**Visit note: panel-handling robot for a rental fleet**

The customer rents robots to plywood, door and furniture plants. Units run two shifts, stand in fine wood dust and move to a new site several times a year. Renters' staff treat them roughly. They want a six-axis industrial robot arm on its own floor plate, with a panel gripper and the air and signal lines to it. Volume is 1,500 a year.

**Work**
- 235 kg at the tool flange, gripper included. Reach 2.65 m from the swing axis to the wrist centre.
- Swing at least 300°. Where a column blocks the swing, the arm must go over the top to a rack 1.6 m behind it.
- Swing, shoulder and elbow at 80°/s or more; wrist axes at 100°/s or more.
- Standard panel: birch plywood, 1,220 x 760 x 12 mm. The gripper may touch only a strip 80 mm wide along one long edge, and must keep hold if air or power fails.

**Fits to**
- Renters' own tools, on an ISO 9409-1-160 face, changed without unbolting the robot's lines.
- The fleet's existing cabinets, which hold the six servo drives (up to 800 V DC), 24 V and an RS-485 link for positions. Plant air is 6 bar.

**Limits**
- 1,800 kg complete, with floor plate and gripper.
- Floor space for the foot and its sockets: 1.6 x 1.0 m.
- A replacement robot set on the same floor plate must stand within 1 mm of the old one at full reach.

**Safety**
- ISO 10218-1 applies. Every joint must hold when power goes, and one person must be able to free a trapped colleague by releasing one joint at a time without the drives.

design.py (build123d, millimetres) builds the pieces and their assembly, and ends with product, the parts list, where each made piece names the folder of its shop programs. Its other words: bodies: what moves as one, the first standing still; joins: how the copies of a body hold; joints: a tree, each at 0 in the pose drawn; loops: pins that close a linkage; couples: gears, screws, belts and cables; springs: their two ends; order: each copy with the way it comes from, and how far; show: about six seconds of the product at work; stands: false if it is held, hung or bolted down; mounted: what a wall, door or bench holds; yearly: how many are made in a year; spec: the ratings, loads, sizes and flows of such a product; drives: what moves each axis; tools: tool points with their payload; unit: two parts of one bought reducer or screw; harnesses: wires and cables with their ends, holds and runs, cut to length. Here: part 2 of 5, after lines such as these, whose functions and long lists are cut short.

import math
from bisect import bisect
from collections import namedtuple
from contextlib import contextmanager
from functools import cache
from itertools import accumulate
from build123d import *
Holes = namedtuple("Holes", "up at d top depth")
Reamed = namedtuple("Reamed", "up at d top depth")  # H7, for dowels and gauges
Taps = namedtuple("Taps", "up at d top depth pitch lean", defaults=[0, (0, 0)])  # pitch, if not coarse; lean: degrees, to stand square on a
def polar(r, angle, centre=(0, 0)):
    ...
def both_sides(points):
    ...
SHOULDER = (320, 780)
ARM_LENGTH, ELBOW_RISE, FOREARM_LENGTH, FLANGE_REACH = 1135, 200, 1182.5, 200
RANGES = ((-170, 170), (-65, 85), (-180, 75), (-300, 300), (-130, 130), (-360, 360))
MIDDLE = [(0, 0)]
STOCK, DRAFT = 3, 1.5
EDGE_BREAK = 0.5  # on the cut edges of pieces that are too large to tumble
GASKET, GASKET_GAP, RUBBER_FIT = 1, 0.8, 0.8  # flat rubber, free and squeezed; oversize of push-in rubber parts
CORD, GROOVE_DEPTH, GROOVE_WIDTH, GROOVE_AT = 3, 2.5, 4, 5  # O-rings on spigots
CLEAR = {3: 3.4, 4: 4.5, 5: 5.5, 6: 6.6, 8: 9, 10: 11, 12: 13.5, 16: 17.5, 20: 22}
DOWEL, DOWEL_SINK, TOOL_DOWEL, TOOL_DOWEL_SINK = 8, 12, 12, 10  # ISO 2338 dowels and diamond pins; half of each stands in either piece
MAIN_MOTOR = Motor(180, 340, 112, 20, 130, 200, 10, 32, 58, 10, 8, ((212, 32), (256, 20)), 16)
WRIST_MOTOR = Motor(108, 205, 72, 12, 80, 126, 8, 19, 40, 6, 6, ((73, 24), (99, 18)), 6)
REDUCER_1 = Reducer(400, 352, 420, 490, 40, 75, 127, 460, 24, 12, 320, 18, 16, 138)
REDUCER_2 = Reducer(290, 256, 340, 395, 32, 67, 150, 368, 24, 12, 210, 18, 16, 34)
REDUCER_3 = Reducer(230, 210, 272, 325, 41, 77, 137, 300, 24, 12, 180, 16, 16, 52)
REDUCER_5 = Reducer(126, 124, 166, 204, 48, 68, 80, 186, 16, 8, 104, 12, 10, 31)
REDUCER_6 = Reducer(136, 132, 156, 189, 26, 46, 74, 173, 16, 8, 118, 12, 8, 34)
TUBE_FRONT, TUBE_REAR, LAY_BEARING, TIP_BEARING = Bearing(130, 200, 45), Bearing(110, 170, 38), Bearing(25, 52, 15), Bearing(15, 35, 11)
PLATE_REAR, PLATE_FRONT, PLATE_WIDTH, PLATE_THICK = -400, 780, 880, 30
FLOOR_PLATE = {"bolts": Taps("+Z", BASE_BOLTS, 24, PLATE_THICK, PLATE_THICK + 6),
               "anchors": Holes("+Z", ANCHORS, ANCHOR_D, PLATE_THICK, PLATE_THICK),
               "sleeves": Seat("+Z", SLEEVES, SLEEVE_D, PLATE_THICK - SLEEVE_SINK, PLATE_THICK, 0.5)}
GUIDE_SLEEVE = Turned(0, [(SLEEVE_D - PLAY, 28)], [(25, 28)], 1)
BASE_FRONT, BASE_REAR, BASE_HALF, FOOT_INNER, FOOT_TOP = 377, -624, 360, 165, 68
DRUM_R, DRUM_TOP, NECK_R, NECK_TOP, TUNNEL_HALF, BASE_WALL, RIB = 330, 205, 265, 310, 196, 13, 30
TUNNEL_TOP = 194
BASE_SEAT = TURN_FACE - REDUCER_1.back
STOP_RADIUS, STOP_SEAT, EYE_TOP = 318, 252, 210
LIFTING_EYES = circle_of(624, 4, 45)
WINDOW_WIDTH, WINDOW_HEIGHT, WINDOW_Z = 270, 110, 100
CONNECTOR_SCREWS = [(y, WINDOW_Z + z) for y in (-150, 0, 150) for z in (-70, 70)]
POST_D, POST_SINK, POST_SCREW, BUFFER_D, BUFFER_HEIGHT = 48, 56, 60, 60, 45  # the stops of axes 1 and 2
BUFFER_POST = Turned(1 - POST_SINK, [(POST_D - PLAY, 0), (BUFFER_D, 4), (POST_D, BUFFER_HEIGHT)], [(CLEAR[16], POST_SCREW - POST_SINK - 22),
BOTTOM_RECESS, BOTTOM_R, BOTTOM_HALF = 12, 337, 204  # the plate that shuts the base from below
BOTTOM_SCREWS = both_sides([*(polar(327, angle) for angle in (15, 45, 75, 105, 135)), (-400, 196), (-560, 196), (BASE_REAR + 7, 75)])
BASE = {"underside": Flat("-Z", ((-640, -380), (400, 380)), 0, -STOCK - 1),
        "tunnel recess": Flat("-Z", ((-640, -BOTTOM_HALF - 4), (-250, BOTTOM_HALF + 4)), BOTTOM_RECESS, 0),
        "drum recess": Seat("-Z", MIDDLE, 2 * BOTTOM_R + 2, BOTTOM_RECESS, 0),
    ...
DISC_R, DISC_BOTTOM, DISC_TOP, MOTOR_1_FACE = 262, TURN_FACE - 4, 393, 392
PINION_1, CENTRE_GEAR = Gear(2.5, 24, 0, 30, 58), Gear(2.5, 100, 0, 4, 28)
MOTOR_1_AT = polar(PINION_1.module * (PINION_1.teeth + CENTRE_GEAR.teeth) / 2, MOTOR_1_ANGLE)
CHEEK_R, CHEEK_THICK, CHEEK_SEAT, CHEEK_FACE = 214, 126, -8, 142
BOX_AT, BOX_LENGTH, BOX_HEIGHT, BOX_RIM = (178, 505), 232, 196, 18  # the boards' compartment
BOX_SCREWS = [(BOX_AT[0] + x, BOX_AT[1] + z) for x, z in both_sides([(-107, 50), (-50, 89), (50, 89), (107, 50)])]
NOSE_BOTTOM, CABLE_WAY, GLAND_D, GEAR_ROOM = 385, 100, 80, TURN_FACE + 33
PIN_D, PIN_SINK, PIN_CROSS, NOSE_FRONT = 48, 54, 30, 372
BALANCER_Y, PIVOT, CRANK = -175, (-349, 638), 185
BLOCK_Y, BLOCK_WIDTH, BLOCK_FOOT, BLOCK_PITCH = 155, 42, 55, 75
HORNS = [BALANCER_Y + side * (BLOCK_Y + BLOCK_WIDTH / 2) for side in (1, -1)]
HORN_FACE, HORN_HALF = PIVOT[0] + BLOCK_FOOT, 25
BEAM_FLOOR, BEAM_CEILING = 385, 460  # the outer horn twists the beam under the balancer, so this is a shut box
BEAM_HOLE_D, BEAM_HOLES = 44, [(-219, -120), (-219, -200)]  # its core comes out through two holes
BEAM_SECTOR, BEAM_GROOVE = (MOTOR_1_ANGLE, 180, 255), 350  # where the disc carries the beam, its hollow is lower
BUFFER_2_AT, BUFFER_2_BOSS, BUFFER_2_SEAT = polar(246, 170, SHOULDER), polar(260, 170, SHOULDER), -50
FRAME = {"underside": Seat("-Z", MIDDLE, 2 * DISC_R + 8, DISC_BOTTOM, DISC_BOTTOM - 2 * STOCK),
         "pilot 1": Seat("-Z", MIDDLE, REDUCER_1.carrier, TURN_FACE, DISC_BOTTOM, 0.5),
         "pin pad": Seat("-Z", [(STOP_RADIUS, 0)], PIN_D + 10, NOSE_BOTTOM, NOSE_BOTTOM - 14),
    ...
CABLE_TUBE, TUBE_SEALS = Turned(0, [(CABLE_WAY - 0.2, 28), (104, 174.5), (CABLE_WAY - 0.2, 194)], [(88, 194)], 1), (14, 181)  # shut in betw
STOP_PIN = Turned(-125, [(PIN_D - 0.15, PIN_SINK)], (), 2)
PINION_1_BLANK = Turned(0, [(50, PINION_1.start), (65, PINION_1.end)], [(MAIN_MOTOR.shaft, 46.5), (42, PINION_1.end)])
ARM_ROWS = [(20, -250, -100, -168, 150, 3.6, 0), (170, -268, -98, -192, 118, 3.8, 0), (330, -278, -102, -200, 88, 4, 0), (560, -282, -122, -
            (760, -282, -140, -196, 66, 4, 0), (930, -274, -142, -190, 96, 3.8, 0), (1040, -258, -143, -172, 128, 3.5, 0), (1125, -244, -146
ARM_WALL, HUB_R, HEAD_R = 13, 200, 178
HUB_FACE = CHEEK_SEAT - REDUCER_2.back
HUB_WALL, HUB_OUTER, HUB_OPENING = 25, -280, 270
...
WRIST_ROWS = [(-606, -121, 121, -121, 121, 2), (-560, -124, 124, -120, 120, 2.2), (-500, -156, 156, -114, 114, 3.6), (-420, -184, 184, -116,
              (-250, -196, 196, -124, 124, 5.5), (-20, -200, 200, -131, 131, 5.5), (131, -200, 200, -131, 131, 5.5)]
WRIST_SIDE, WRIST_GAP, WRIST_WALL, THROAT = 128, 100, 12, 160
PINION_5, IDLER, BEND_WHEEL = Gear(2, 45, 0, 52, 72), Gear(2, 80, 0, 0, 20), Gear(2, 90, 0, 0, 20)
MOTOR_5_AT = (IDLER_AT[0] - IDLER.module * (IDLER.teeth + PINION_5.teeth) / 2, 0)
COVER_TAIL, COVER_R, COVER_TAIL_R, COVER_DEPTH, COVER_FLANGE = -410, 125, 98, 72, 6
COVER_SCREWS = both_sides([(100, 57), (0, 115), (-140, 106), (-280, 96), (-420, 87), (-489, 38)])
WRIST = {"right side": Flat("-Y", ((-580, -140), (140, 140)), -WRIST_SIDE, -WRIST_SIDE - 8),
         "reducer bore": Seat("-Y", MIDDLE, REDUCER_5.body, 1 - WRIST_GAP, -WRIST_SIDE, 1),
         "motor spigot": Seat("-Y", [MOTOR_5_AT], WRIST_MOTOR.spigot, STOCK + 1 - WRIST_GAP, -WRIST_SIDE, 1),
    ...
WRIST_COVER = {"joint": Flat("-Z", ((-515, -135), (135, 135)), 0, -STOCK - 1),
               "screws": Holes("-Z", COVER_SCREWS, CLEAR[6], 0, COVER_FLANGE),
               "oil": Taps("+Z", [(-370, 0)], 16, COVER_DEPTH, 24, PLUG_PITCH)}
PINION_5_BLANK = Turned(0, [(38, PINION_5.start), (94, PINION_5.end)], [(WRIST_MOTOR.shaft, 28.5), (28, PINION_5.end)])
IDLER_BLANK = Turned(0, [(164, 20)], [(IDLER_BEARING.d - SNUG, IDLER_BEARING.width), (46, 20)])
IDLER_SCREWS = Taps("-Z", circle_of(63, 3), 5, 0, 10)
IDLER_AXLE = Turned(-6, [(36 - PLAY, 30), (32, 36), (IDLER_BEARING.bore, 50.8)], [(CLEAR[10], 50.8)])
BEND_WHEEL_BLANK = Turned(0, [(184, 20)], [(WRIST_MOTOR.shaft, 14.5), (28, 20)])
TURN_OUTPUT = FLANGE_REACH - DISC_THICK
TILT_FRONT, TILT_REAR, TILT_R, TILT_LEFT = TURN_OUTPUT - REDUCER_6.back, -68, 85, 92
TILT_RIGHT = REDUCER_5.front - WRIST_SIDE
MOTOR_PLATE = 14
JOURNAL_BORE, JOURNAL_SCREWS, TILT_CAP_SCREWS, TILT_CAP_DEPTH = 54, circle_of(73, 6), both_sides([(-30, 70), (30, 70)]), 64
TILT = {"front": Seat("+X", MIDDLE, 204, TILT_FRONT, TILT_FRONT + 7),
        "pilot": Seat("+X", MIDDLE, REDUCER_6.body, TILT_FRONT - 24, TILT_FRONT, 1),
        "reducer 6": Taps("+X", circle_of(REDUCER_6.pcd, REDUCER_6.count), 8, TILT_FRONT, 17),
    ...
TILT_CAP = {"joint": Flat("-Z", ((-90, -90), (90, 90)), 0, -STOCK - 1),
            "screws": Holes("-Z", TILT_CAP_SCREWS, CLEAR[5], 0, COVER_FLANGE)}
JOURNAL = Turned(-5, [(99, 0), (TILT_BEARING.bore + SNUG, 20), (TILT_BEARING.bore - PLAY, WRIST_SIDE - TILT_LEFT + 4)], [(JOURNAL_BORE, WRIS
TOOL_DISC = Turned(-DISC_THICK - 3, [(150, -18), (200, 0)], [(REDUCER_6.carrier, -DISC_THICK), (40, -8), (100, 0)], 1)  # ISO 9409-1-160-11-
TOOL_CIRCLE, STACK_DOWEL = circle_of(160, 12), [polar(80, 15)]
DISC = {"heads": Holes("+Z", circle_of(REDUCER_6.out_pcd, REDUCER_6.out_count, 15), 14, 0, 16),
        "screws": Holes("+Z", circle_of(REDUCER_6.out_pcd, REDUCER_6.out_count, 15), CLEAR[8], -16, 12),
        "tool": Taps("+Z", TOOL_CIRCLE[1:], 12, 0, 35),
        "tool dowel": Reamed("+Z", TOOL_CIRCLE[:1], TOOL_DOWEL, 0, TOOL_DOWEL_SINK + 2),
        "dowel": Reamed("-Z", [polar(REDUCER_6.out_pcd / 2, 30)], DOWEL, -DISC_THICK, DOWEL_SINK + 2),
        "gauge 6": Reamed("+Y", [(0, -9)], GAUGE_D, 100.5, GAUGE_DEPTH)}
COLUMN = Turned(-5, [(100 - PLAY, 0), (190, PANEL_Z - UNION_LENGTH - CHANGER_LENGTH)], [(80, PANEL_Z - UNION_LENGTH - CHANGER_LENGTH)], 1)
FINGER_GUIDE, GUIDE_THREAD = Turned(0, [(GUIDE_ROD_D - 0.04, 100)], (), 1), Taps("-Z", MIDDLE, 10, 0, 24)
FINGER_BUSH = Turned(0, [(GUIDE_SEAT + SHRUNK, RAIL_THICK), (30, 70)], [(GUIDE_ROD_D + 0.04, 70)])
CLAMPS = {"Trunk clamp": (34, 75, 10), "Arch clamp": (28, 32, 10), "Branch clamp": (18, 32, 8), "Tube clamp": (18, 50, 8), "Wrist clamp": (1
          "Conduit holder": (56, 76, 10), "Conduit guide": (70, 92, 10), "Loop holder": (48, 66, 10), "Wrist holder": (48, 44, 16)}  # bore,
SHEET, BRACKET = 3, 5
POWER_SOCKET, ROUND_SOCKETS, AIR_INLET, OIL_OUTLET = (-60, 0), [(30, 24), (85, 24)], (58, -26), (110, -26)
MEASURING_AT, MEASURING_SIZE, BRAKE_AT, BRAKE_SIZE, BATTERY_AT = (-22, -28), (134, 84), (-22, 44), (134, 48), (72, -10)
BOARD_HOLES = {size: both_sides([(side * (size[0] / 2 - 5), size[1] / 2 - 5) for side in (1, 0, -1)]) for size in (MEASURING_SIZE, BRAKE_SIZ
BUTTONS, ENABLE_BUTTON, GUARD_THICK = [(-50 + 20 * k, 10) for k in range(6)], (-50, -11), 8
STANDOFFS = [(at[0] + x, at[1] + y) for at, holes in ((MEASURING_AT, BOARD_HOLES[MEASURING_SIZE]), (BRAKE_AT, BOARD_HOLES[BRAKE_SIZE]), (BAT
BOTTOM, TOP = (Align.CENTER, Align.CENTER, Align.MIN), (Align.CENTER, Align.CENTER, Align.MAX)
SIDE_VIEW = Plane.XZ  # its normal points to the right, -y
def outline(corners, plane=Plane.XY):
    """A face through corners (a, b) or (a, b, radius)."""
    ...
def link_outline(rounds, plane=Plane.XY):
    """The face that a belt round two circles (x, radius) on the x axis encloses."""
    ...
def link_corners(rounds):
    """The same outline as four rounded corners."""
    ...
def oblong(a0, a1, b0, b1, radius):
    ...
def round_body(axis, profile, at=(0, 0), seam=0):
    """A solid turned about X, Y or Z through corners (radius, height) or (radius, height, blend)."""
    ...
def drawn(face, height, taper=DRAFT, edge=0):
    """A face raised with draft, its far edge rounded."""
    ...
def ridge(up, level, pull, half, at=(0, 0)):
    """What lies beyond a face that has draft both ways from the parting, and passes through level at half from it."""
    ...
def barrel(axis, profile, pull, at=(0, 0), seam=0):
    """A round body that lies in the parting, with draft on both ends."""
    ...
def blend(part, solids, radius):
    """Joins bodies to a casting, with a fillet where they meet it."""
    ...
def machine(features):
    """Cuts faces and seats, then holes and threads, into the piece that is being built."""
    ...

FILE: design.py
def stepped(start, steps, edge, inside=False, open_end=True):
    """Corners (radius, z) of a row of diameters, with each outer corner chamfered."""
    way, corners = (1 if inside else -1), []
    for k, (d, end) in enumerate(steps):
        r = d / 2
        first = k == 0 or (steps[k - 1][0] - d) * way > 2 * edge
        last = open_end if k == len(steps) - 1 else (steps[k + 1][0] - d) * way > 2 * edge
        corners += [(r + way * edge, start), (r, start + edge)] if first else [(r, start)]
        corners += [(r, end - edge), (r + way * edge, end)] if last else [(r, end)]
        start = end
    return corners


def turn(sizes):
    """Adds a turned body to the piece that is being built."""
    end = sizes.outside[-1][1]
    through = bool(sizes.inside) and sizes.inside[-1][1] == end
    bore = stepped(sizes.start, sizes.inside, sizes.edge, True, through)
    if not through:
        bore += [(0, bore[-1][1] if bore else sizes.start), (0, end)]
    revolve(outline(stepped(sizes.start, sizes.outside, sizes.edge) + bore[::-1], Plane.XZ), Axis.Z)


def rod(d, start, end, mode=Mode.ADD, at=MIDDLE):
    with Locations(*[(a, b, min(start, end)) for a, b in at]):
        Cylinder(d / 2, abs(end - start), align=BOTTOM, mode=mode)


def bore(d, start, end, at=MIDDLE):
    rod(d, start, end, Mode.SUBTRACT, at)


def block(x0, x1, y0, y1, z0, z1, mode=Mode.ADD):
    with Locations((x0, y0, z0)):
        Box(x1 - x0, y1 - y0, z1 - z0, align=Align.MIN, mode=mode)


def tip_diameter(gear):
    return round(gear.module * (gear.teeth + 2 + 2 * gear.shift), 2)


def toothed(blank, gear):
    """Adds a turned body with 20 degree involute teeth to the piece that is being built; the first gap lies on +x."""
    m, z, pressure = gear.module, gear.teeth, math.radians(20)
    pitch = m * z / 2
    base, root, tip = pitch * math.cos(pressure), pitch + m * (gear.shift - 1.25), tip_diameter(gear) / 2
    involute = lambda a: math.tan(a) - a

    def flank(r):
        return r, math.degrees((math.pi / 2 - 2 * gear.shift * math.tan(pressure)) / z + gear.thinned / (2 * pitch) - involute(pressure) + involute(math.acos(base / r)))

    def root_fillet(angle):
        """Where the hob's rounded tip cuts, as the blank rolls."""
        angle, nose = math.radians(angle), 0.38 * m
        sunk, aside = pitch - root - nose, math.pi * m / 4 - (1.25 * m - nose) * math.tan(pressure) - nose / math.cos(pressure) + gear.thinned / 2
        x, y = sunk / math.tan(angle) + nose * math.cos(angle), pitch - sunk - nose * math.sin(angle)
        return math.hypot(x, y), math.degrees(math.atan2(x, y) - (sunk / math.tan(angle) - aside) / pitch)

    side = [root_fillet(90), root_fillet(42), root_fillet(20), flank(root + 1.1 * m), flank(tip)]
    edges = []
    for k in range(z):
        left, right, after = ([polar(r, 360 * gap / z + sense * angle) for r, angle in side] for gap, sense in ((k, -1), (k, 1), (k + 1, -1)))
        edges += [Edge.make_three_point_arc(*left[:1:-1]), Edge.make_three_point_arc(*left[2::-1]), Edge.make_line(left[0], right[0]),
                  Edge.make_three_point_arc(*right[:3]), Edge.make_three_point_arc(*right[2:]), Edge.make_line(right[-1], after[-1])]
    turn(blank._replace(outside=[(2 * root - 1 if d == 2 * tip else d, end) for d, end in blank.outside]))
    rim = Face(Wire(edges), [Wire.make_circle(root - 1.5)])
    extrude(Pos(0, 0, gear.start) * rim, gear.end - gear.start, dir=(0, 0, 1), clean=False)


def keyway_top(d, width):
    """DIN 6885: how far a hub's keyway reaches from the axis."""
    return d / 2 + {6: 2.8, 8: 3.3, 10: 3.3, 28: 6.4}[width]


def cut_keyway(d, width, start, end):
    block(0, keyway_top(d, width), -width / 2, width / 2, start, end, Mode.SUBTRACT)


def key_floor(d, key):
    return keyway_top(d, key[0]) - 0.3 - key[1]


def key_body(width, height, length):
    """A round-ended key on x = 0, lying along z."""
    with BuildPart() as part:
        with BuildSketch(Plane.YZ):
            SlotOverall(length, width, rotation=90)
        extrude(amount=height)
    return part.part


def cross_section(x, y0, y1, z0, z1, n, mid, slope, side):
    """The outline across X at x: y0 to y1 wide at height mid, z0 to z1 high. n: 2 an ellipse, 3 full, 6 nearly square; (above, below) if they differ. Both halves lean in from mid by slope, the draft."""
    y, half, edges = (y0 + y1) / 2, (y1 - y0) / 2, []
    for high, power in zip((z1 - mid, z0 - mid), n if isinstance(n, tuple) else (n, n)):
        if abs(high) < 1e-6:
            edges.append(Edge.make_line((x, y1, mid), (x, y0, mid)))
            continue
        lean = min(slope * abs(high), 0.6 * half)
        turns = [k * math.pi / 400 for k in range(401)]
        rise = [abs(math.sin(t)) ** (2 / power) if 0 < k < 400 else 0 for k, t in enumerate(turns)]
        fine = [Vector(x, y + (half - lean * r) * math.copysign(abs(math.cos(t)) ** (2 / power), math.cos(t)), mid + high * r) for t, r in zip(turns, rise)]
        run = [0, *accumulate((b - a).length for a, b in zip(fine, fine[1:]))]
        spots = [(bisect(run, s := run[-1] * k / 12) - 1, s) for k in range(1, 12)]
        points = [fine[0], *(fine[i] + (fine[i + 1] - fine[i]) * ((s - run[i]) / (run[i + 1] - run[i])) for i, s in spots), fine[-1]]
        ways = [Vector(0, -lean, way * high).normalized() * (run[-1] / 12) for way in (1, -1)]
        edges.append(Edge.make_spline(points, ways, parameters=list(range(13)), scale=False))
    return Wire([edges[side < 0], Edge.make_line((x, y0, mid), (x, y1, mid))] if side else edges)


def rounded(s, depth, how):
    """Rows that close the end s over depth: a "dome", a barrel about "y" or "z" (which narrows at its tip, for draft), or "flat" with an edge of that radius."""
    x, y0, y1, z0, z1, n, mid = s
    y, out = (y0 + y1) / 2, []
    for f in (0.12, 0.2, 0.3, 0.4, 0.5, 0.6, 0.7, 0.8, 0.87, 0.93, 0.97, 0.99, 1):
        fy, fz = {"dome": (f, f), "y": (1, f), "z": (f, 1 - (1 - f) ** 4 * 1.3), "flat": (1, 1)}[how]
        edge = abs(depth) * (1 - f) * (how == "flat")
        out.append((x + depth * (1 - math.sqrt(1 - f * f)), y + (y0 - y) * fy + edge, y + (y1 - y) * fy - edge, mid + (z0 - mid) * fz + edge, mid + (z1 - mid) * fz - edge, n, mid))
    return out


def even(rows):
    """Rows at even steps, on curves that pass through the given ones and never overshoot them: a loft through uneven sections bulges."""
    flat = [(*r[:5], *(r[5] if isinstance(r[5], tuple) else (r[5], r[5])), r[6]) for r in rows]
    steps = [math.hypot(b[0] - a[0], max(abs(v - u) for u, v in zip(a[1:5], b[1:5]))) for a, b in zip(flat, flat[1:])]
    rates = [[(v - u) / h for u, v in zip(a, b)] for a, b, h in zip(flat, flat[1:], steps)]
    slopes = [rates[0], *([2 * p * q / (p + q) if p * q > 0 else 0 for p, q in zip(a, b)] for a, b in zip(rates, rates[1:])), rates[-1]]
    out, count = [], min(max(round(sum(steps) / 15), 20), 40)
    for i in range(count):
        s, k = i * sum(steps) / (count - 1), 0
        while k < len(steps) - 1 and s > steps[k]:
            s, k = s - steps[k], k + 1
        t, h = s / steps[k], steps[k]
        r = [(1 + 2 * t) * (1 - t) ** 2 * a + t * (1 - t) ** 2 * h * p + t * t * (3 - 2 * t) * b + t * t * (t - 1) * h * q for a, b, p, q in zip(flat[k], flat[k + 1], slopes[k], slopes[k + 1])]
        out.append((*r[:5], (r[5], r[6]), r[7]))
    return out


def laid(rows, wall, start, end, past):
    rows = [(*r[:5], r[5] if len(r) > 5 else 2.5, r[6] if len(r) > 6 else (r[3] + r[4]) / 2) for r in rows]
    if wall:
        slope = lambda k, i: (rows[min(k + 1, len(rows) - 1)][i] - rows[max(k - 1, 0)][i]) / (rows[min(k + 1, len(rows) - 1)][0] - rows[max(k - 1, 0)][0])
        rows = [(r[0], *(r[i] + wall * math.hypot(1, slope(k, i)) * (1 if i % 2 else -1) for i in range(1, 5)), *r[5:]) for k, r in enumerate(rows)]
    for way, how in ((1, start), (-1, end)):
        first, rest = (rows[0], rows[1:]) if way > 0 else (rows[-1], rows[-2::-1])
        first = (first[0] + way * (wall if how else -past * bool(wall)), *first[1:])
        rows = ((rounded(first, way * max(how[0] - wall, 1), how[1]) if how else [first]) + rest)[::way]
    return even(rows)


def body(rows, wall=0.0, start=None, end=None, side=0, past=1.0, draft=1.5, at=Plane.XY):
    """A smooth solid along X through rows (x, y0, y1, z0, z1, n, mid); n and mid may be left off; mid = z0 (a flat bottom) is for solid bodies with square or dome ends only.
    start, end: (depth, "dome", "y", "z" or "flat") closes that end inside the first or last x, round or with an edge radius, and the next row lies further in than depth; None cuts it square and leaves it open.
    With wall: the room inside, which runs past an open end. side: 1 or -1 gives only what lies above or below mid; a room then reaches 1 past it, so that a half shell is the one less the other. at: where X, Y and Z lie."""
    rows = [(*r[:6], r[6] - side * bool(wall)) for r in laid(rows, wall, start, end, past)]
    near = [(rows[max(k - 1, 0)], rows[min(k + 1, len(rows) - 1)]) for k in range(len(rows))]
    steep = [min(math.hypot(1, max(abs(b[1] - a[1]), abs(b[2] - a[2])) / (b[0] - a[0])), 4) for a, b in near]
    return Solid.make_loft([at * cross_section(*r, math.tan(math.radians(draft)) * s, side) for r, s in zip(rows, steep)])


# ======== Castings: each has its skin, the rooms that cores leave, and its machining ========
def base_tunnel():
    return drawn(outline(oblong(BASE_REAR - 30, -150, -TUNNEL_HALF - 8, TUNNEL_HALF + 8, 24), Plane.XY.offset(-STOCK)), TUNNEL_TOP + STOCK, 2, 16)


@cache
def base_skin():
    ground, corners = Plane.XY.offset(-STOCK), both_sides([(1, 1), (-1, 1)])
    near, far = FOOT_INNER - 6, FOOT_INNER + RIB + 8
    ribs = [oblong(sx * near, sx * far, sy * 200, sy * (BASE_HALF - 1), 18) for sx, sy in corners] + [oblong(200, BASE_FRONT - 1, sy * near, sy * far, 18) for sy in (1, -1)]
    with BuildPart() as part:
        add(round_body("Z", [(DRUM_R + 4, -STOCK), (DRUM_R - 8, DRUM_TOP - 8, 30), (NECK_R + 8, DRUM_TOP + 8, 20), (NECK_R, NECK_TOP, 4), (NECK_R - 20, NECK_TOP)], seam=180))
        blend(part, base_tunnel(), 6)
        blend(part, [drawn(outline(rib, ground), DRUM_TOP - 34, 2, 9) for rib in ribs], 8)
        add([drawn(outline(oblong(sx * (FOOT_INNER + 8), sx * BASE_FRONT, sy * (FOOT_INNER + 8), sy * BASE_HALF, 36), ground), FOOT_TOP + 2 * STOCK, 3, 6) for sx, sy in corners])
        add(round_body("Z", [(DRUM_R + 24, -STOCK), (DRUM_R + 22, 30, 8), (DRUM_R + 2, 34, 10), (DRUM_R - 4, 60)], seam=180))
        add([round_body("Z", [(34, 40), (28, EYE_TOP, 5), (10, EYE_TOP)], at) for at in LIFTING_EYES])
        add(round_body("Z", [(46, 150), (42, STOP_SEAT + STOCK)], (-STOP_RADIUS, 0)))
        add(drawn(outline(oblong(-STOP_RADIUS, 6 - NECK_R, -14, 14, 4), Plane.XY.offset(TUNNEL_TOP)), STOP_SEAT - TUNNEL_TOP - 4, 2))
        block(BASE_REAR - 60, BASE_REAR, -300, 300, -10, 300, Mode.SUBTRACT)
    return part.part


@cache
def base_room():
    inner, half = DRUM_R - BASE_WALL, TUNNEL_HALF + 8 - BASE_WALL
    with BuildPart() as part:
        add(round_body("Z", [(inner + 3, -40), (inner - 8, DRUM_TOP - 20, 24), (REDUCER_1.body / 2 - STOCK, DRUM_TOP - 2, 6), (REDUCER_1.body / 2 - STOCK, BASE_SEAT + STOCK),
                             (NECK_R - 14, BASE_SEAT + STOCK, 3), (NECK_R - 14, NECK_TOP), (NECK_R - 16, NECK_TOP + 40)]))
        add(drawn(outline(oblong(BASE_REAR + 14, -150, -half, half, 24), Plane.XY.offset(-40)), TUNNEL_TOP + 40 - BASE_WALL, 2, 8))
        add([round_body("Z", [(22, 152), (27, EYE_TOP)], at) for at in LIFTING_EYES], mode=Mode.SUBTRACT)
        add(round_body("Z", [(24, 152), (48, EYE_TOP)], BASE["buffer"].at[0]), mode=Mode.SUBTRACT)
        extrude(outline(oblong(-WINDOW_WIDTH / 2, WINDOW_WIDTH / 2, WINDOW_Z - WINDOW_HEIGHT / 2, WINDOW_Z + WINDOW_HEIGHT / 2, 16), Plane.YZ.offset(BASE_REAR - 20)), 60)
    return part.part


def cast_piece(skin, room, features):
    with BuildPart() as part:
        add(skin)
        add(room, mode=Mode.SUBTRACT)
        machine(features.values())
    return part.part


def make_base():
    return cast_piece(base_skin(), base_room(), BASE)


CRADLE = [(-150, 335, 24), (-236, 335, 40), (HORN_FACE + 8, 430, 60), (HORN_FACE + 8, 515, 20), (HORN_FACE - 10, 536), (HORN_FACE - 10, 748), (HORN_FACE + 64, 748, 34), (-150, 470, 90)]
SADDLE_FLOOR = 480


def cradle_slope():
    """What lies under the beam, where it rises to the outer horn."""
    with BuildPart() as part:
        extrude(outline([(-150, 325), (-205, 345, 120), (-400, 530), (-420, 530), (-420, 325)], Plane.YZ.offset(-350)), 230)
    return part.part


@cache
def frame_saddle():
    """The room for the balancer between the two horns, and the hollow of the beam under it."""
    with BuildPart() as part:
        extrude(outline([(HORNS[1] + HORN_HALF, SADDLE_FLOOR, 70), (HORNS[0] - HORN_HALF, SADDLE_FLOOR, 70), (HORNS[0] - HORN_HALF, 800), (HORNS[1] + HORN_HALF, 800)], Plane.YZ.offset(-350)), 230)
        extrude(outline([(-174, BEAM_FLOOR, 12), (-234, BEAM_FLOOR, 20), (-264, 440, 20), (-264, BEAM_CEILING, 10), (-174, BEAM_CEILING, 12)], SIDE_VIEW.offset(26)), 234, dir=(0, -1, 0))
        rod(BEAM_HOLE_D, BEAM_CEILING, SADDLE_FLOOR, at=BEAM_HOLES)
        add(Pos(0, 18, 18) * cradle_slope(), mode=Mode.SUBTRACT)
    return part.part


def buffer_boss():
    """Cored from both ends, and cut back to pass motor 1."""
    with BuildPart() as part:
        add(round_body("Y", [(48, BUFFER_2_SEAT - STOCK), (50, 0), (47, 98, 8), (5, 98)], BUFFER_2_BOSS))
        add([round_body("Y", [(POST_D / 2 - STOCK, BUFFER_2_SEAT - STOCK), (POST_D / 2 - STOCK - 2, -1)], BUFFER_2_AT), round_body("Y", [(27, 48, 6), (30, 98)], BUFFER_2_BOSS)], mode=Mode.SUBTRACT)
        bore(2 * MAIN_MOTOR.corner + 44, 740, 900, [MOTOR_1_AT])
    return part.part


@cache
def frame_skin():
    sx, sz = SHOULDER
    with BuildSketch(SIDE_VIEW) as cheek:
        with BuildLine():
            front, rear = polar(CHEEK_R, -42, SHOULDER), polar(CHEEK_R, 150, SHOULDER)
            ThreePointArc(front, (sx, sz + CHEEK_R), rear)
            FilletPolyline(rear, (72, 778), (72, 370), (238, 370), front, radius=30)
        make_face()
    nose = outline([(190, 335), (285, NOSE_BOTTOM - 8, 30), (NOSE_FRONT, NOSE_BOTTOM - 8, 26), (NOSE_FRONT, 452, 26), (190, 440)], SIDE_VIEW)
    box = outline(oblong(BOX_AT[0] - BOX_LENGTH / 2 - 4, BOX_AT[0] + BOX_LENGTH / 2 + 4, 380, BOX_AT[1] + BOX_HEIGHT / 2 + 4, 26), SIDE_VIEW)
    with BuildPart() as part:
        add(round_body("Z", [(DISC_R, DISC_BOTTOM - STOCK), (DISC_R, 345, 60), (DISC_R - 8, DISC_TOP - 2, 14), (DISC_R - 30, DISC_TOP + 16)]))
        add(ridge("+Z", DISC_TOP, "Y", DISC_R), mode=Mode.SUBTRACT)
        add(drawn(cheek.sketch.face(), CHEEK_THICK * cheek.sketch.face().normal_at().Y, 3, 22))
        add(round_body("Y", [(CHEEK_R - 10, CHEEK_SEAT - STOCK), (CHEEK_R - 8, 0)], SHOULDER))
        add(round_body("Y", [(134, CHEEK_THICK - 4), (122, CHEEK_FACE + STOCK)], SHOULDER))
        add(drawn(box, -CHEEK_FACE - STOCK))
        add([drawn(nose, way * 55, 6, 14) for way in (1, -1)])
        add(buffer_boss())
        add([drawn(outline(CRADLE, SIDE_VIEW), -y, 1, 8) - cradle_slope() for y in (HORNS[0] + HORN_HALF, HORNS[1] - HORN_HALF)])
        add([frame_saddle(), ridge("-X", HORN_FACE - STOCK, "Y", HORN_HALF, (0, PIVOT[1]))], mode=Mode.SUBTRACT)
    return part.part


@cache
def frame_rooms():
    r = REDUCER_2.body / 2 - STOCK
    under = DISC_BOTTOM - STOCK
    with BuildPart() as gears:
        revolve(outline([(211, under), (246, under), (242, 377, 14), (184, 377, 14), (184, 336, 8), (211, 334, 4)], Plane.XZ), Axis.Z)
        extrude(outline([(0, 0), *(polar(2 * DISC_R, angle) for angle in BEAM_SECTOR)], Plane.XY.offset(under)), DISC_TOP - under, mode=Mode.SUBTRACT)
        revolve(outline([(212, under), (244, under), (242, BEAM_GROOVE, 12), (197, BEAM_GROOVE, 7), (197, 335, 7), (212, 333, 4)], Plane.XZ), Axis.Z)
        bore(230, under, DISC_TOP, [MOTOR_1_AT])
        add(round_body("Z", [(DISC_R, under - 50), (DISC_R, under), (133, under), (133, GEAR_ROOM, 4), (45, GEAR_ROOM), (45, DISC_TOP - 2, 12), (49, DISC_TOP + 8), (49, DISC_TOP + 60)]))
    oil = round_body("Y", [(r - 2, -50), (r, 0), (r - 3, 106, 8), (MAIN_MOTOR.spigot / 2 - STOCK, 106), (MAIN_MOTOR.spigot / 2 - STOCK - 2, CHEEK_FACE + 40)], SHOULDER)
    x, z = BOX_LENGTH / 2 - BOX_RIM, BOX_HEIGHT / 2 - BOX_RIM
    with BuildPart() as boards:
        add(drawn(outline(oblong(BOX_AT[0] - x, BOX_AT[0] + x, BOX_AT[1] - z, BOX_AT[1] + z, 14), SIDE_VIEW.offset(-CHEEK_FACE - STOCK)), CHEEK_FACE - 14, DRAFT, 6))
        add(round_body("Y", [(GLAND_D / 2 - STOCK, 0), (GLAND_D / 2 - STOCK, 30)], BOX_AT))
        extrude(outline([(92, 402, 10), (236, 402, 10), (412, 596), (320, 780), (92, 770, 6)], SIDE_VIEW.offset(-18)), 90, dir=(0, 1, 0))
        add(round_body("Y", [(200, 0), (200, 40, 6), (184, 56, 6), (184, 120)], SHOULDER), mode=Mode.SUBTRACT)
    return gears.part.solid(), oil, boards.part.solid()


def make_frame():
    return cast_piece(frame_skin(), list(frame_rooms()), FRAME)


ALONG_ARM = Plane((0, 0, 0), (0, 0, 1), (-1, 0, 0))


@cache
def arm_fork():
    """The slot in which the balancer's eye swings."""
    corners = [polar(math.hypot(a, b), CRANK_ANGLE + math.degrees(math.atan2(b, a))) + tuple(r) for a, b, *r in ((150, -150), (150, -52, 10), (128, -24, 30), (128, 24, 30), (142, 52, 10), (114, 180))]
    with BuildPart() as part:
        extrude(outline([*corners, (-300, corners[-1][1] - 10), (-300, corners[0][1] + 10)], SIDE_VIEW.offset(-BALANCER_Y)), 50, both=True)
        extrude(outline([(-60, BALANCER_Y - FORK_HALF + 2), (-60, BALANCER_Y + FORK_HALF - 2), (-310, BALANCER_Y + FORK_HALF + 3), (-310, BALANCER_Y - FORK_HALF - 3)]), 250, both=True, mode=Mode.INTERSECT)
    return part.part


@cache
def arm_skin():
    with BuildPart() as part:
        add(body(ARM_ROWS, at=ALONG_ARM))
        blend(part, round_body("Y", [(HUB_R - 52, HUB_OUTER - 15), (HUB_R - 10, -245, 60), (HUB_R, -120, 200), (HUB_R - 2, HUB_FACE + 4 + STOCK)], seam=90), 20)
        blend(part, round_body("Y", [(16, -272), (110, -266, 150), (HEAD_R - 4, -244, 44), (HEAD_R, -170, 100), (HEAD_R - 1, HEAD_RIM + 40, 4), (HEAD_R - 20, HEAD_RIM + 40)], HEAD_AT, -90), 30)
        add([ridge("-Y", HUB_OUTER - STOCK, "X", HUB_R - 52), round_body("Y", [(HEAD_R - 8, HEAD_RIM), (HEAD_R + 40, HEAD_RIM - 2), (HEAD_R + 40, 0)], HEAD_AT)], mode=Mode.SUBTRACT)
        add(drawn(outline(oblong(-258, -94, CRANK_AT[1] - 58, CRANK_AT[1] + 58, 30), Plane.YZ.offset(-100)), CRANK_AT[0] + 50, 2, 24))
        for side in (1, -1):  # the noses that meet the buffer 1 degree past each end of the range
            nose = outline([(y, side * z, r) for y, z, r in ((-125, 150, 10), (-78, 150, 10), (-78, 208, 4), (-56, 208, 8), (-56, 264, 10), (-125, 264, 20))], Plane.YZ)
            add([drawn(nose, -NOSE_FACE, 4, 5), drawn(nose, 50, 4, 4)])
        add(round_body("X", [(40, 150), (36, ARM_PORT_SEAT)], ARM_PORT))
        low, high = FACET_ENDS
        extrude(Pos(*ARM_FACET) * Rot(0, 0, FACET_ANGLE) * outline([(-12, low - 30), (0, low, 30), (0, high, 30), (-12, high + 30)], Plane.YZ), 120, both=True, mode=Mode.SUBTRACT)
        add(arm_fork(), mode=Mode.SUBTRACT)
    return part.part


@cache
def arm_rooms():
    floor, r = HUB_FACE - HUB_WALL - STOCK, REDUCER_3.body / 2 - STOCK
    with BuildPart() as hollow:
        add(body(ARM_ROWS[:7], ARM_WALL, at=ALONG_ARM))
        add(round_body("Y", [(HEAD_R + 2, -300), (HEAD_R + 2, -100)], HEAD_AT, -90), mode=Mode.SUBTRACT)
        add(round_body("Y", [(HUB_OPENING / 2, HUB_OUTER - 60), (HUB_OPENING / 2, HUB_OUTER + 24), (HUB_R - 30, HUB_OUTER + 28, 20), (HUB_R - 18, floor, 16), (76, floor), (70, floor + 7)], seam=90))
        add(round_body("Y", [(GLAND_D / 2 - STOCK, -340), (GLAND_D / 2 - STOCK, -220)], ARM_OUTLET))
        add(round_body("Y", [(46, -262), (46, -90)], CRANK_AT), mode=Mode.SUBTRACT)
    oil = round_body("Y", [(20, -240), (r - 3, -238, 5), (r, HEAD_SEAT + STOCK), (HEAD_R - 11, HEAD_SEAT + STOCK, 2), (HEAD_R - 11, HEAD_RIM + 50)], HEAD_AT)
    face = HUB_FACE + 4 + STOCK
    return hollow.part.solid(), oil, round_body("Y", [(70, HUB_FACE - 4), (78, face), (HUB_R - 2, face), (HUB_R - 2, face + 40)], seam=90)


def make_lower_arm():
    return cast_piece(arm_skin(), list(arm_rooms()), ARM)


@cache
def balancer_skin():
    with BuildPart() as part:
        add(barrel("X", [(CAN_FLANGE / 2, CAN_REAR - STOCK), (CAN_FLANGE / 2, CAN_REAR + 32, 8), (CAN_R, CAN_REAR + 50, 12), (CAN_R, CAN_WALL_X + 12, 20), (50, CAN_WALL_X + 32, 6), (47, CAN_NOSE + STOCK)], "Z", seam=90))
        blend(part, barrel("Y", [(44, -CAN_BOSS - STOCK), (44, CAN_BOSS + STOCK)], "Z"), 10)
    return part.part


@cache
def balancer_room():
    return round_body("X", [(CAN_BORE, CAN_REAR - 90), (CAN_BORE, CAN_WALL_X, 3), (58, CAN_WALL_X, 2), (57, CAN_WALL_X - 14, 3), (41, CAN_WALL_X - 16, 4), (40, CAN_NOSE - 76), (30, CAN_NOSE - 76), (30, CAN_NOSE + 60)])


def make_balancer_housing():
    return cast_piece(balancer_skin(), balancer_room(), BALANCER)


@cache
def eye_skin():
    with BuildSketch() as plan:
        Circle(EYE_R)
        Rectangle(EYE_NECK + STOCK, EYE_SHANK, align=(Align.MAX, Align.CENTER))
        fillet(plan.vertices().group_by(Axis.X)[1], EYE_BLEND)
    with BuildPart() as part:
        add([drawn(plan.sketch.face(), way * (EYE_HALF + STOCK), edge=4) for way in (1, -1)])
    return part.part


def eye_room():
    return round_body("Z", [(37, -30), (35.5, 0), (37, 30)])


def make_rod_eye():
    return cast_piece(eye_skin(), eye_room(), EYE)


@cache
def block_skin():
    foot = BLOCK_FOOT + STOCK + 1
    corners = [(foot, -96), (foot, 96), (16, 96, 8), (16, 56, 8), (-56, 56, 54), (-56, -56, 54), (16, -56, 8), (16, -96, 8)]
    return drawn(outline(corners, Plane.XY.offset(-STOCK)), BLOCK_WIDTH + STOCK)


def block_room():
    return round_body("Z", [(34, -STOCK), (36, BLOCK_WIDTH)])


def make_pivot_block():
    return cast_piece(block_skin(), block_room(), BLOCK)


@cache
def elbow_skin():
    rear, front = HOUSING_REAR - STOCK, MOTOR_4_FACE + STOCK
    with BuildPart() as part:
        extrude(outline([(y, ELBOW_RISE + z, r) for y, z, r in CASE_CORNERS], Plane.YZ.offset(rear)), 60)
        add(ridge("+X", front, "Y", 310, TUBE_AT), mode=Mode.SUBTRACT)
        add(round_body("X", [(BARREL_R, rear + 10), (110, -120, 30), (102, -80, 60), (102, 150, 80), (BARREL_R, 200, 40), (BARREL_R, HOUSING_FRONT + 12)], TUBE_AT, 90))
        add(ridge("+X", HOUSING_FRONT + STOCK, "Y", BARREL_R, TUBE_AT), mode=Mode.SUBTRACT)
        blend(part, round_body("Y", [(CUP_R - 6, ELBOW_FACE - 3 - STOCK), (CUP_R, 0), (CUP_R - 3, CUP_MOUTH, 5), (20, CUP_MOUTH)], seam=-90), 6)
        web = outline([(-150, 200), (-150, 70), (-100, -70), (100, -80), (215, 130), (215, 200)], SIDE_VIEW)
        add([drawn(web, way * 28, 8, 10) for way in (1, -1)])
        blend(part, [barrel("Z", [(24, DECK - 30), (21, DECK + STOCK)], "Y", at) for at in DECK_SCREWS], 5)
        add(drawn(outline(oblong(-40, 40, CUP_PAD - 6, -110, 8), SIDE_VIEW), 94))
        flare = (LUG_ROOT - DAMPER_Y) * math.tan(math.radians(DRAFT))
        add(drawn(outline(oblong(LUG_REAR - flare, HOUSING_FRONT - 2, LUG_BOTTOM - flare, ELBOW_RISE + 38, 8), SIDE_VIEW.offset(-LUG_ROOT)), LUG_ROOT - LUG_TIP, DRAFT, 3))
        add(drawn(outline(oblong(164, 250, 195, 225, 12), SIDE_VIEW.offset(-LUG_TIP)), -94, 2, 5), mode=Mode.SUBTRACT)
    return part.part


@cache
def elbow_rooms():
    rear, front = TUBE_REAR.d / 2 - STOCK, TUBE_FRONT.d / 2 - STOCK
    tube = round_body("X", [(rear, HOUSING_REAR - 70), (rear, -135), (78, -135), (78, -124), (80, -90), (66, -35), (66, 35), (84, 90), (84, 120), (84, 160), (90, 200), (90, 215), (front, 215), (front, HOUSING_FRONT + 70)], TUBE_AT)
    lay = round_body("X", [(BUSH_D / 2 - STOCK, HOUSING_REAR - STOCK), (24, HOUSING_REAR + BUSH_SINK - 2)], LAY_AT)
    r = MAIN_MOTOR.spigot / 2 - STOCK
    cup = round_body("Y", [(r - 2, ELBOW_FACE - 40), (r, MOTOR_3_FACE + STOCK), (120, MOTOR_3_FACE + STOCK, 4), (122, 0), (119, 130)])
    return tube, cup, lay


def make_elbow_housing():
    return cast_piece(elbow_skin(), list(elbow_rooms()), ELBOW)


@cache
def gear_cover_skin():
    with BuildPart() as part:
        add(drawn(outline(CASE_CORNERS, Plane.XY.offset(-STOCK)), CASE_FLANGE + STOCK, 3, 2))
        add(drawn(link_outline([(x, r + 6) for x, r in CASE_INSIDE]), CASE_DEPTH, 4, 26))
    return part.part


@cache
def gear_cover_room():
    with BuildPart() as part:
        add(drawn(link_outline(CASE_INSIDE, Plane.XY.offset(-STOCK)), CASE_DEPTH - 5, 4, 20))
        for r, at, low in ((71, (0, 0), CASE_ROOM - 2), (44, REAR_BUSH, LAY_PAD - 2), (24, TIP_AT, CASE_ROOM - 2), (8, GEAR_COVER["clamp"].at[0], CASE_ROOM + 8),
                           *((14, at, CASE_ROOM + 10) for at in GEAR_COVER["oil"].at), *((8, at, CASE_ROOM + 6) for at in GEAR_COVER["cap"].at)):
            add(round_body("Z", [(r, low), (r + 1.5, CASE_DEPTH)], at), mode=Mode.SUBTRACT)
        add(round_body("Z", [(53, 80), (52, CASE_ROOM + 11), (46, CASE_ROOM + 11), (45, CASE_DEPTH)]))
        add(round_body("Z", [(29.5, 80), (27.5, LAY_PAD + BUSH_SINK - 2)], REAR_BUSH))
        add(round_body("Z", [(13, 80), (11.5, TIP_FLOOR + 8)], TIP_AT))
    return part.part


def make_gear_cover():
    return cast_piece(gear_cover_skin(), gear_cover_room(), GEAR_COVER)


def cable_cap_skin():
    with BuildPart() as part:
        add(round_body("Z", [(CAP_RIM, -STOCK), (CAP_RIM - 0.5, CAP_FLANGE, 2), (CAP_R + 1, CAP_FLANGE, 2), (CAP_R - 4, CAP_DEPTH, 36), (10, CAP_DEPTH)], seam=180))
        add(drawn(outline(oblong(30, CAP_RIM + 1, -SPOUT_HALF - 7, SPOUT_HALF + 7, 6), Plane.XY.offset(-STOCK)), SPOUT_HEIGHT + STOCK + 6, 2, 2))
    return part.part


def spout_corners(over=0, bottom=-STOCK):
    return [(-SPOUT_HALF - over, bottom), (SPOUT_HALF + over, bottom), (SPOUT_HALF - 3 + over, SPOUT_HEIGHT + over, 8), (3 - SPOUT_HALF - over, SPOUT_HEIGHT + over, 8)]

def cable_cap_room():
    with BuildPart() as groove:
        extrude(outline(spout_corners(GROMMET_GROOVE), Plane.YZ), 110)
        extrude(outline([(SPOUT_X - 1.5, -STOCK), (SPOUT_X + GROMMET + 1.5, -STOCK), (SPOUT_X + GROMMET - 0.8, 80), (SPOUT_X + 0.8, 80)], SIDE_VIEW), 40, both=True, mode=Mode.INTERSECT)
    with BuildPart() as part:
        add(round_body("Z", [(CAP_R - 4, -STOCK), (CAP_R - 9, CAP_DEPTH - 5, 31), (10, CAP_DEPTH - 5)]))
        extrude(outline(spout_corners(), Plane.YZ), 110)
        add(groove.part)
        add(round_body("Z", [(106, -STOCK), (102, CAP_DEPTH)]), mode=Mode.INTERSECT)
    return part.part


def make_cable_cap():
    return cast_piece(cable_cap_skin(), cable_cap_room(), CABLE_CAP)


TUBE_WAIST = [(92, 276), (101, 290, 10), (92, 330, 100), (86, 530, 20), (95, 552), (95, TUBE_FLANGE - TUBE_FLANGE_THICK)]


def tube_room():
    return round_body("Z", [(33, TUBE_END - 70), (33, -165), (45, -110), (45, 250), (78, 325), (73, 530), (58, 570), (58, TUBE_FLANGE + 70)])


def tube_flange():
    return stepped(TUBE_FLANGE - TUBE_FLANGE_THICK, [(TUBE_FLANGE_D, TUBE_FLANGE), (TUBE_SPIGOT - 0.2, TUBE_FLANGE + 5)], 1)[2:]


def make_forearm_tube():
    back = TUBE_FLANGE - TUBE_FLANGE_THICK
    flange = [(TUBE_FLANGE_D / 2 - TUBE_STEPS.edge, back), (TUBE_FLANGE_D / 2, back + TUBE_STEPS.edge), *tube_flange()]
    journals = [(*corner, TUBE_FILLET) if corner == TUBE_ROOT else corner for corner in stepped(TUBE_END, TUBE_STEPS.outside, TUBE_STEPS.edge, open_end=False)]
    with BuildPart() as part:
        add(round_body("Z", journals + TUBE_WAIST + flange, seam=180))
        add(tube_room(), mode=Mode.SUBTRACT)
        add(Pos(key_floor(WHEEL_SEAT, ROLL_KEY), 0, ROLL_KEY_X) * key_body(*ROLL_KEY), mode=Mode.SUBTRACT)
        machine(TUBE.values())
    return part.part


def throat_outline(wall):
    """The fork's throat from the side: the tool clears it at both ends of axis 5's range."""
    lean = math.radians(RANGES[4][1] - 90)
    nose = -THROAT - wall / math.cos(lean)
    return outline([(nose, 0, 30), (nose - 150 * math.tan(lean), -150), (200, -150), (200, 150), (nose - 150 * math.tan(lean), 150)], SIDE_VIEW)


@cache
def wrist_skin():
    with BuildPart() as throat:
        extrude(throat_outline(0), 120, both=True)
        extrude(outline([(WRIST_GAP, 0), (WRIST_GAP + 4, 150), (-WRIST_GAP - 4, 150), (-WRIST_GAP, 0), (-WRIST_GAP - 4, -150), (WRIST_GAP + 4, -150)], Plane.YZ), 400, both=True, mode=Mode.INTERSECT)
    with BuildPart() as part:
        add(body(WRIST_ROWS, end=(131, "y")))
        add([ridge("+Y", WRIST_SIDE + STOCK, "Z", 130), ridge("-Y", -WRIST_SIDE - STOCK, "Z", 130), ridge("-X", WRIST_REAR - STOCK, "Z", 122)], mode=Mode.SUBTRACT)
        add(throat.part, mode=Mode.SUBTRACT)
        add(barrel("X", [(19, -THROAT - 30), (19, -THROAT - 5.5)], "Z"))
    return part.part


def wrist_openings():
    with BuildPart() as window:
        extrude(link_outline([(-420, 60), (MOTOR_5_AT[0], 90)], SIDE_VIEW.offset(-WRIST_SIDE - 70)), 100, dir=(0, -1, 0))
    return [round_body("X", [(TUBE_SPIGOT / 2 - STOCK, WRIST_REAR - 70), (TUBE_SPIGOT / 2 - STOCK, WRIST_REAR + 50)]), window.part.solid()]


@cache
def wrist_rooms():
    with BuildPart() as motor:
        add(body(WRIST_ROWS[:6], WRIST_WALL))
        block(WRIST_REAR + 38, 0, STOCK - WRIST_GAP, WRIST_SIDE - 19, -150, 150, Mode.INTERSECT)
        extrude(throat_outline(WRIST_WALL), 150, both=True, mode=Mode.SUBTRACT)
        add(wrist_openings())
    fork = round_body("Y", [(REDUCER_5.body / 2 - STOCK, -WRIST_SIDE - 60), (REDUCER_5.body / 2 - STOCK, -60), (57, 60), (57, WRIST_SIDE + 60)])
    return motor.part.solid(), fork


def make_wrist_housing():
    return cast_piece(wrist_skin(), list(wrist_rooms()), WRIST)


def scallop(at, outward, half, start, end):
    """A round-ended notch from a screw out through a cover's side; it widens upward, for draft."""
    face = link_outline([(0, half), (20, half + 4)], Plane((*at, start), outward, (0, 0, 1)))
    return drawn(face, end - start, -2)


def cover_scallops(half, start):
    return [scallop((x, y), (x - min(0, max(x, COVER_TAIL)), y, 0), half, start, COVER_DEPTH + 1) for x, y in COVER_SCREWS]


@cache
def wrist_cover_skin():
    with BuildPart() as part:
        add(drawn(link_outline([(COVER_TAIL, COVER_TAIL_R), (0, COVER_R)], Plane.XY.offset(-STOCK)), COVER_DEPTH + STOCK, 2, 24))
        add(cover_scallops(6, COVER_FLANGE), mode=Mode.SUBTRACT)
    return part.part


@cache
def wrist_cover_room():
    with BuildPart() as part:
        add(drawn(link_outline([(COVER_TAIL, COVER_TAIL_R - 7), (0, COVER_R - 7)], Plane.XY.offset(-STOCK)), COVER_DEPTH + STOCK - 7, 2, 17))
        add(cover_scallops(11, -STOCK - 1), mode=Mode.SUBTRACT)
        add(round_body("Z", [(14, COVER_DEPTH - 18), (15, COVER_DEPTH)], WRIST_COVER["oil"].at[0]), mode=Mode.SUBTRACT)
        add(round_body("Z", [(6.5, COVER_DEPTH - 20), (5.5, COVER_DEPTH)], WRIST_COVER["oil"].at[0]))
    return part.part


def make_wrist_cover():
    return cast_piece(wrist_cover_skin(), wrist_cover_room(), WRIST_COVER)


@cache
def tilt_skin():
    with BuildPart() as part:
        add(barrel("X", [(TILT_R, TILT_REAR - STOCK), (TILT_R + 2, 70, 60), (96, 100, 20), (96, TILT_FRONT + STOCK)], "Z", seam=90))
        add(barrel("Y", [(67, TILT_RIGHT - 8), (67, TILT_LEFT + STOCK)], "Z"))
    return part.part


@cache
def tilt_room():
    r, flat = REDUCER_6.body / 2 - STOCK, WRIST_MOTOR.size / 2 + 4
    with BuildPart() as part:
        add(round_body("X", [(r, TILT_REAR - 60), (r, TILT_FRONT + 60)]))
        extrude(outline([(-flat, -flat), (flat, -flat), (flat, -20), (90, -12), (90, 12), (flat, 20), (flat, flat), (-flat, flat)], Plane.YZ), 200, both=True, mode=Mode.INTERSECT)
        add(round_body("X", [(r, 80), (r, TILT_FRONT + 60)]))
        add(round_body("Y", [(JOURNAL_BORE / 2, 0), (JOURNAL_BORE / 2, TILT_LEFT + 50)]))
    return part.part


def make_tilt_body():
    return cast_piece(tilt_skin(), tilt_room(), TILT)


@cache
def tilt_cap_skin():
    with BuildPart() as part:
        add(round_body("Z", [(TILT_R - 1, -STOCK), (TILT_R - 2, 14, 20), (66, TILT_CAP_DEPTH, 22), (10, TILT_CAP_DEPTH)]))
        add([scallop(at, (*at, 0), 5.5, COVER_FLANGE, TILT_CAP_DEPTH) for at in TILT_CAP_SCREWS], mode=Mode.SUBTRACT)
    return part.part


@cache
def tilt_cap_room():
    with BuildPart() as part:
        add(round_body("Z", [(TILT_R - 7, -STOCK), (TILT_R - 8, 13, 14), (62, TILT_CAP_DEPTH - 5, 17), (10, TILT_CAP_DEPTH - 5)]))
        add([scallop(at, (*at, 0), 10.5, -STOCK - 1, TILT_CAP_DEPTH) for at in TILT_CAP_SCREWS], mode=Mode.SUBTRACT)
    return part.part


def make_tilt_cap():
    return cast_piece(tilt_cap_skin(), tilt_cap_room(), TILT_CAP)


# ======== Turned pieces and gears ========
def turned_piece(sizes, features=()):
    with BuildPart() as part:
        turn(sizes)
        machine(features)
    return part.part


def gear_piece(blank, teeth, key=0, features=()):
    with BuildPart() as part:
        toothed(blank, teeth)
        if key:
            cut_keyway(blank.inside[0][0], key, blank.start, blank.inside[0][1])
        machine(features)
    return part.part


def make_guide_sleeve():
    return turned_piece(GUIDE_SLEEVE)


def make_cable_tube():
    with BuildPart() as part:
        turn(CABLE_TUBE)
        for seal in TUBE_SEALS:
            cut_groove(CABLE_WAY, seal + GROOVE_AT)
    return part.part


CROSS_HOLE = Holes("+X", [(0, PIN_CROSS)], 10.5, PIN_D / 2, PIN_D)
BUSH_HOLES = Holes("-Z", BALANCER["bush screws"].at, CLEAR[5], GUIDE_BUSH.start, -GUIDE_BUSH.start)
ROD_THREAD = Taps("-Z", MIDDLE, 20, 0, 42)


def make_stop_pin():
    return turned_piece(STOP_PIN, [CROSS_HOLE])


def make_buffer_post():
    return turned_piece(BUFFER_POST)


def make_preload_ring():
    return turned_piece(PRELOAD_RING)


def make_lay_bush():
    with BuildPart() as part:
        turn(LAY_BUSH)
        bore(LAY_BEARING.d, LAY_BUSH.inside[0][1], BUSH_FLANGE, [(0, ECCENTRIC)])
        machine([LAY_BUSH_HOLES])
    return part.part


def make_finger_guide():
    return turned_piece(FINGER_GUIDE, [GUIDE_THREAD])


def make_finger_bush():
    return turned_piece(FINGER_BUSH)


def make_piston_rod():
    return turned_piece(PISTON_ROD, [ROD_THREAD])


def make_piston():
    return turned_piece(PISTON)


def make_guide_bush():
    return turned_piece(GUIDE_BUSH, [BUSH_HOLES])


def make_rear_shaft():
    return turned_piece(REAR_SHAFT)


def make_front_shaft():
    return turned_piece(FRONT_SHAFT)


def make_eye_spacer():
    return turned_piece(EYE_SPACER)


def make_idler_axle():
    return turned_piece(IDLER_AXLE)


JOURNAL_HOLES = Holes("-Z", JOURNAL_SCREWS, CLEAR[8], JOURNAL.start, JOURNAL.outside[-1][1] - JOURNAL.start)


def make_journal():
    return turned_piece(JOURNAL, [JOURNAL_HOLES])


def make_tool_disc():
    return turned_piece(TOOL_DISC, DISC.values())


def make_swing_pinion():
    return gear_piece(PINION_1_BLANK, PINION_1, MAIN_MOTOR.key)


def make_roll_pinion():
    return gear_piece(PINION_4_BLANK, PINION_4)


def make_lay_wheel():
    return gear_piece(LAY_WHEEL_BLANK, LAY_WHEEL, LAY_KEY[0])


def make_layshaft():
    with BuildPart() as part:
        toothed(LAYSHAFT, LAY_PINION)
        add(Pos(key_floor(LAY_WHEEL_BLANK.inside[0][0], LAY_KEY), 0, LAY_KEY_Z) * key_body(*LAY_KEY), mode=Mode.SUBTRACT)
    return part.part


def make_roll_wheel():
    return gear_piece(ROLL_WHEEL_BLANK, ROLL_WHEEL, ROLL_KEY[0])


def make_bend_pinion():
    return gear_piece(PINION_5_BLANK, PINION_5, WRIST_MOTOR.key)


def make_idler():
    return gear_piece(IDLER_BLANK, IDLER, features=[IDLER_SCREWS])


def make_bend_wheel():
    return gear_piece(BEND_WHEEL_BLANK, BEND_WHEEL, WRIST_MOTOR.key)


def ring(inside, outside, height):
    with BuildPart() as part:
        rod(outside, 0, height)
        bore(inside, 0, height)
    return part.part


def spring_piece(spring):
    return ring(spring.outside - 2 * spring.wire, spring.outside, SPRING_ROOM - spring.seat)


def make_outer_spring():
    return spring_piece(SPRINGS["Outer spring"])


def make_inner_spring():
    return spring_piece(SPRINGS["Inner spring"])


COLUMN_HOLES = [Holes("+Z", TOOL_CIRCLE[1::2], CLEAR[12], COLUMN.outside[-1][1], COLUMN.outside[-1][1]),
                *(Reamed(side, at, TOOL_DOWEL, level, TOOL_DOWEL_SINK + 2) for side, at, level in (("-Z", TOOL_CIRCLE[:1], 0), ("+Z", STACK_DOWEL, COLUMN.outside[-1][1])))]


def make_gripper_column():
    return turned_piece(COLUMN, COLUMN_HOLES)


# ======== Plates ========
def open_edges(face):
    """Its outline, and the windows that a hand fits into."""
    return [face.outer_wire(), *(wire for wire in face.inner_wires() if wire.length > 200)]


def plate(corners, thick, holes=(), windows=(), features=(), broken=False):
    """A flat piece: an outline or a diameter, holes (diameter, places) and windows."""
    with BuildPart() as part:
        with BuildSketch():
            add(outline(corners)) if isinstance(corners, list) else Circle(corners / 2)
            for d, at in holes:
                with Locations(*at):
                    Circle(d / 2, mode=Mode.SUBTRACT)
            for window in windows:
                add(outline(window), mode=Mode.SUBTRACT)
        extrude(amount=thick)
        if broken:
            chamfer([edge for face in part.faces().filter_by(Plane.XY) for wire in open_edges(face) for edge in wire.edges()], EDGE_BREAK)
        machine(features)
    return part.part


def centred(length, width, radius, at=(0, 0)):
    return oblong(at[0] - length / 2, at[0] + length / 2, at[1] - width / 2, at[1] + width / 2, radius)


def make_floor_plate():
    return plate(oblong(PLATE_REAR, PLATE_FRONT, -PLATE_WIDTH / 2, PLATE_WIDTH / 2, 10), PLATE_THICK, features=FLOOR_PLATE.values(), broken=True)


POWER_SOCKET_SCREWS = Taps("+Z", [(POWER_SOCKET[0] + x, y) for x, y in both_sides([(-50, 22), (50, 22)])], 4, BRACKET, BRACKET + 2)
CONNECTOR_CORNERS, CONNECTOR_HOLES = centred(326, 166, 12), (CLEAR[6], [(y, z - WINDOW_Z) for y, z in CONNECTOR_SCREWS])


def make_connector_plate():
    return plate(CONNECTOR_CORNERS, BRACKET, [CONNECTOR_HOLES, (25.5, [*ROUND_SOCKETS, AIR_INLET, OIL_OUTLET])], [centred(84, 50, 3, POWER_SOCKET)], [POWER_SOCKET_SCREWS], broken=True)


def bottom_corners(inset=0):
    """Round under the drum and square under the tunnel."""
    r, half, rear = BOTTOM_R - inset, BOTTOM_HALF - inset, BASE_REAR + inset
    sweep, corner = 180 - math.degrees(math.asin(half / r)) - 3, 8
    drum = [(*polar(r / math.cos(math.radians(sweep / 4)), sweep * k / 4), r - 2) for k in (-3, -1, 1, 3)]
    neck = (r - half * math.sin(math.radians(sweep))) / math.cos(math.radians(sweep))
    return [(rear, -half, corner), (neck, -half, corner), *drum, (neck, half, corner), (rear, half, corner)]


LID_CORNERS, LID_HOLES = centred(BOX_LENGTH, BOX_HEIGHT, 22), (CLEAR[6], [(x - BOX_AT[0], z - BOX_AT[1]) for x, z in BOX_SCREWS])
BOOT_D, BOOTS = 8, [(BRAKE_AT[0] + x, BRAKE_AT[1] + y) for x, y in (*BUTTONS, ENABLE_BUTTON)]
GUARD_SCREWS = Holes("-Z", [(x, y) for x, y in BOARD_HOLES[BRAKE_SIZE] if x], CLEAR[3], 0, GUARD_THICK)
# Outline, holes and windows of the covers' gaskets
GASKETS = {"Board gasket": (LID_CORNERS, [LID_HOLES], [centred(BOX_LENGTH - 2 * BOX_RIM, BOX_HEIGHT - 2 * BOX_RIM, 14)]),
           "Bottom gasket": (bottom_corners(), [(CLEAR[6], BOTTOM_SCREWS)], [bottom_corners(19)]),
           "Connector gasket": (CONNECTOR_CORNERS, [CONNECTOR_HOLES], [centred(WINDOW_WIDTH, WINDOW_HEIGHT, 16)]),
           "Cap gasket": (2 * CAP_RIM, [(CLEAR[6], GEAR_COVER["cap"].at), (2 * CAP_R - 6, MIDDLE)], []),
           "Wrist gasket": (link_corners([(COVER_TAIL, COVER_TAIL_R), (0, COVER_R)]), [(CLEAR[6], COVER_SCREWS)], [link_corners([(COVER_TAIL, COVER_TAIL_R - 18), (0, COVER_R - 18)])])}
# The grommets are slit to go round their cables
JOURNAL_LEADS = [(d, [(TURN_OUTPUT - REDUCER_6.length - MOTOR_PLATE - at, 0)]) for d, (at, _) in zip((11.5, 5.4), WRIST_MOTOR.sockets)]
GROMMETS = {"Cap grommet": (spout_corners(GROMMET_GROOVE + RUBBER_FIT / 2, 0), [(CLAMPS["Tube clamp"][0], [(0, CLAMPS["Tube clamp"][1])])], []),
            "Journal grommet": (JOURNAL_BORE + RUBBER_FIT, JOURNAL_LEADS, [])}


def gasket(corners, holes, windows, thick=GASKET):
    return plate(corners, thick, holes, windows)


def make_board_gasket():
    return gasket(*GASKETS["Board gasket"])


def make_wrist_gasket():
    return gasket(*GASKETS["Wrist gasket"])


def make_bottom_gasket():
    return gasket(*GASKETS["Bottom gasket"])


def make_connector_gasket():
    return gasket(*GASKETS["Connector gasket"])


def make_cap_gasket():
    return gasket(*GASKETS["Cap gasket"])


def make_cap_grommet():
    return gasket(*GROMMETS["Cap grommet"], GROMMET)


def make_journal_grommet():
    return gasket(*GROMMETS["Journal grommet"], GROMMET)


def make_bottom_plate():
    return plate(bottom_corners(), SHEET, [(CLEAR[6], BOTTOM_SCREWS)], broken=True)


def make_button_guard():  # the buttons lie 5 below its face
    return plate(centred(BRAKE_SIZE[0] + 4, BRAKE_SIZE[1] + 4, 6), GUARD_THICK, [(16, [*BUTTONS, ENABLE_BUTTON])], features=[GUARD_SCREWS])


def make_board_cover():
    return plate(LID_CORNERS, SHEET, [LID_HOLES, (4.2, STANDOFFS), (BOOT_D, BOOTS)])


def make_hub_cover():
    return plate(HUB_OPENING + 40, SHEET, [(CLEAR[6], ARM["cover"].at)], broken=True)


def make_end_plate():
    return plate(CAN_FLANGE, END_THICK, [(CLEAR[10], BALANCER["end plate"].at), (12, MIDDLE)])
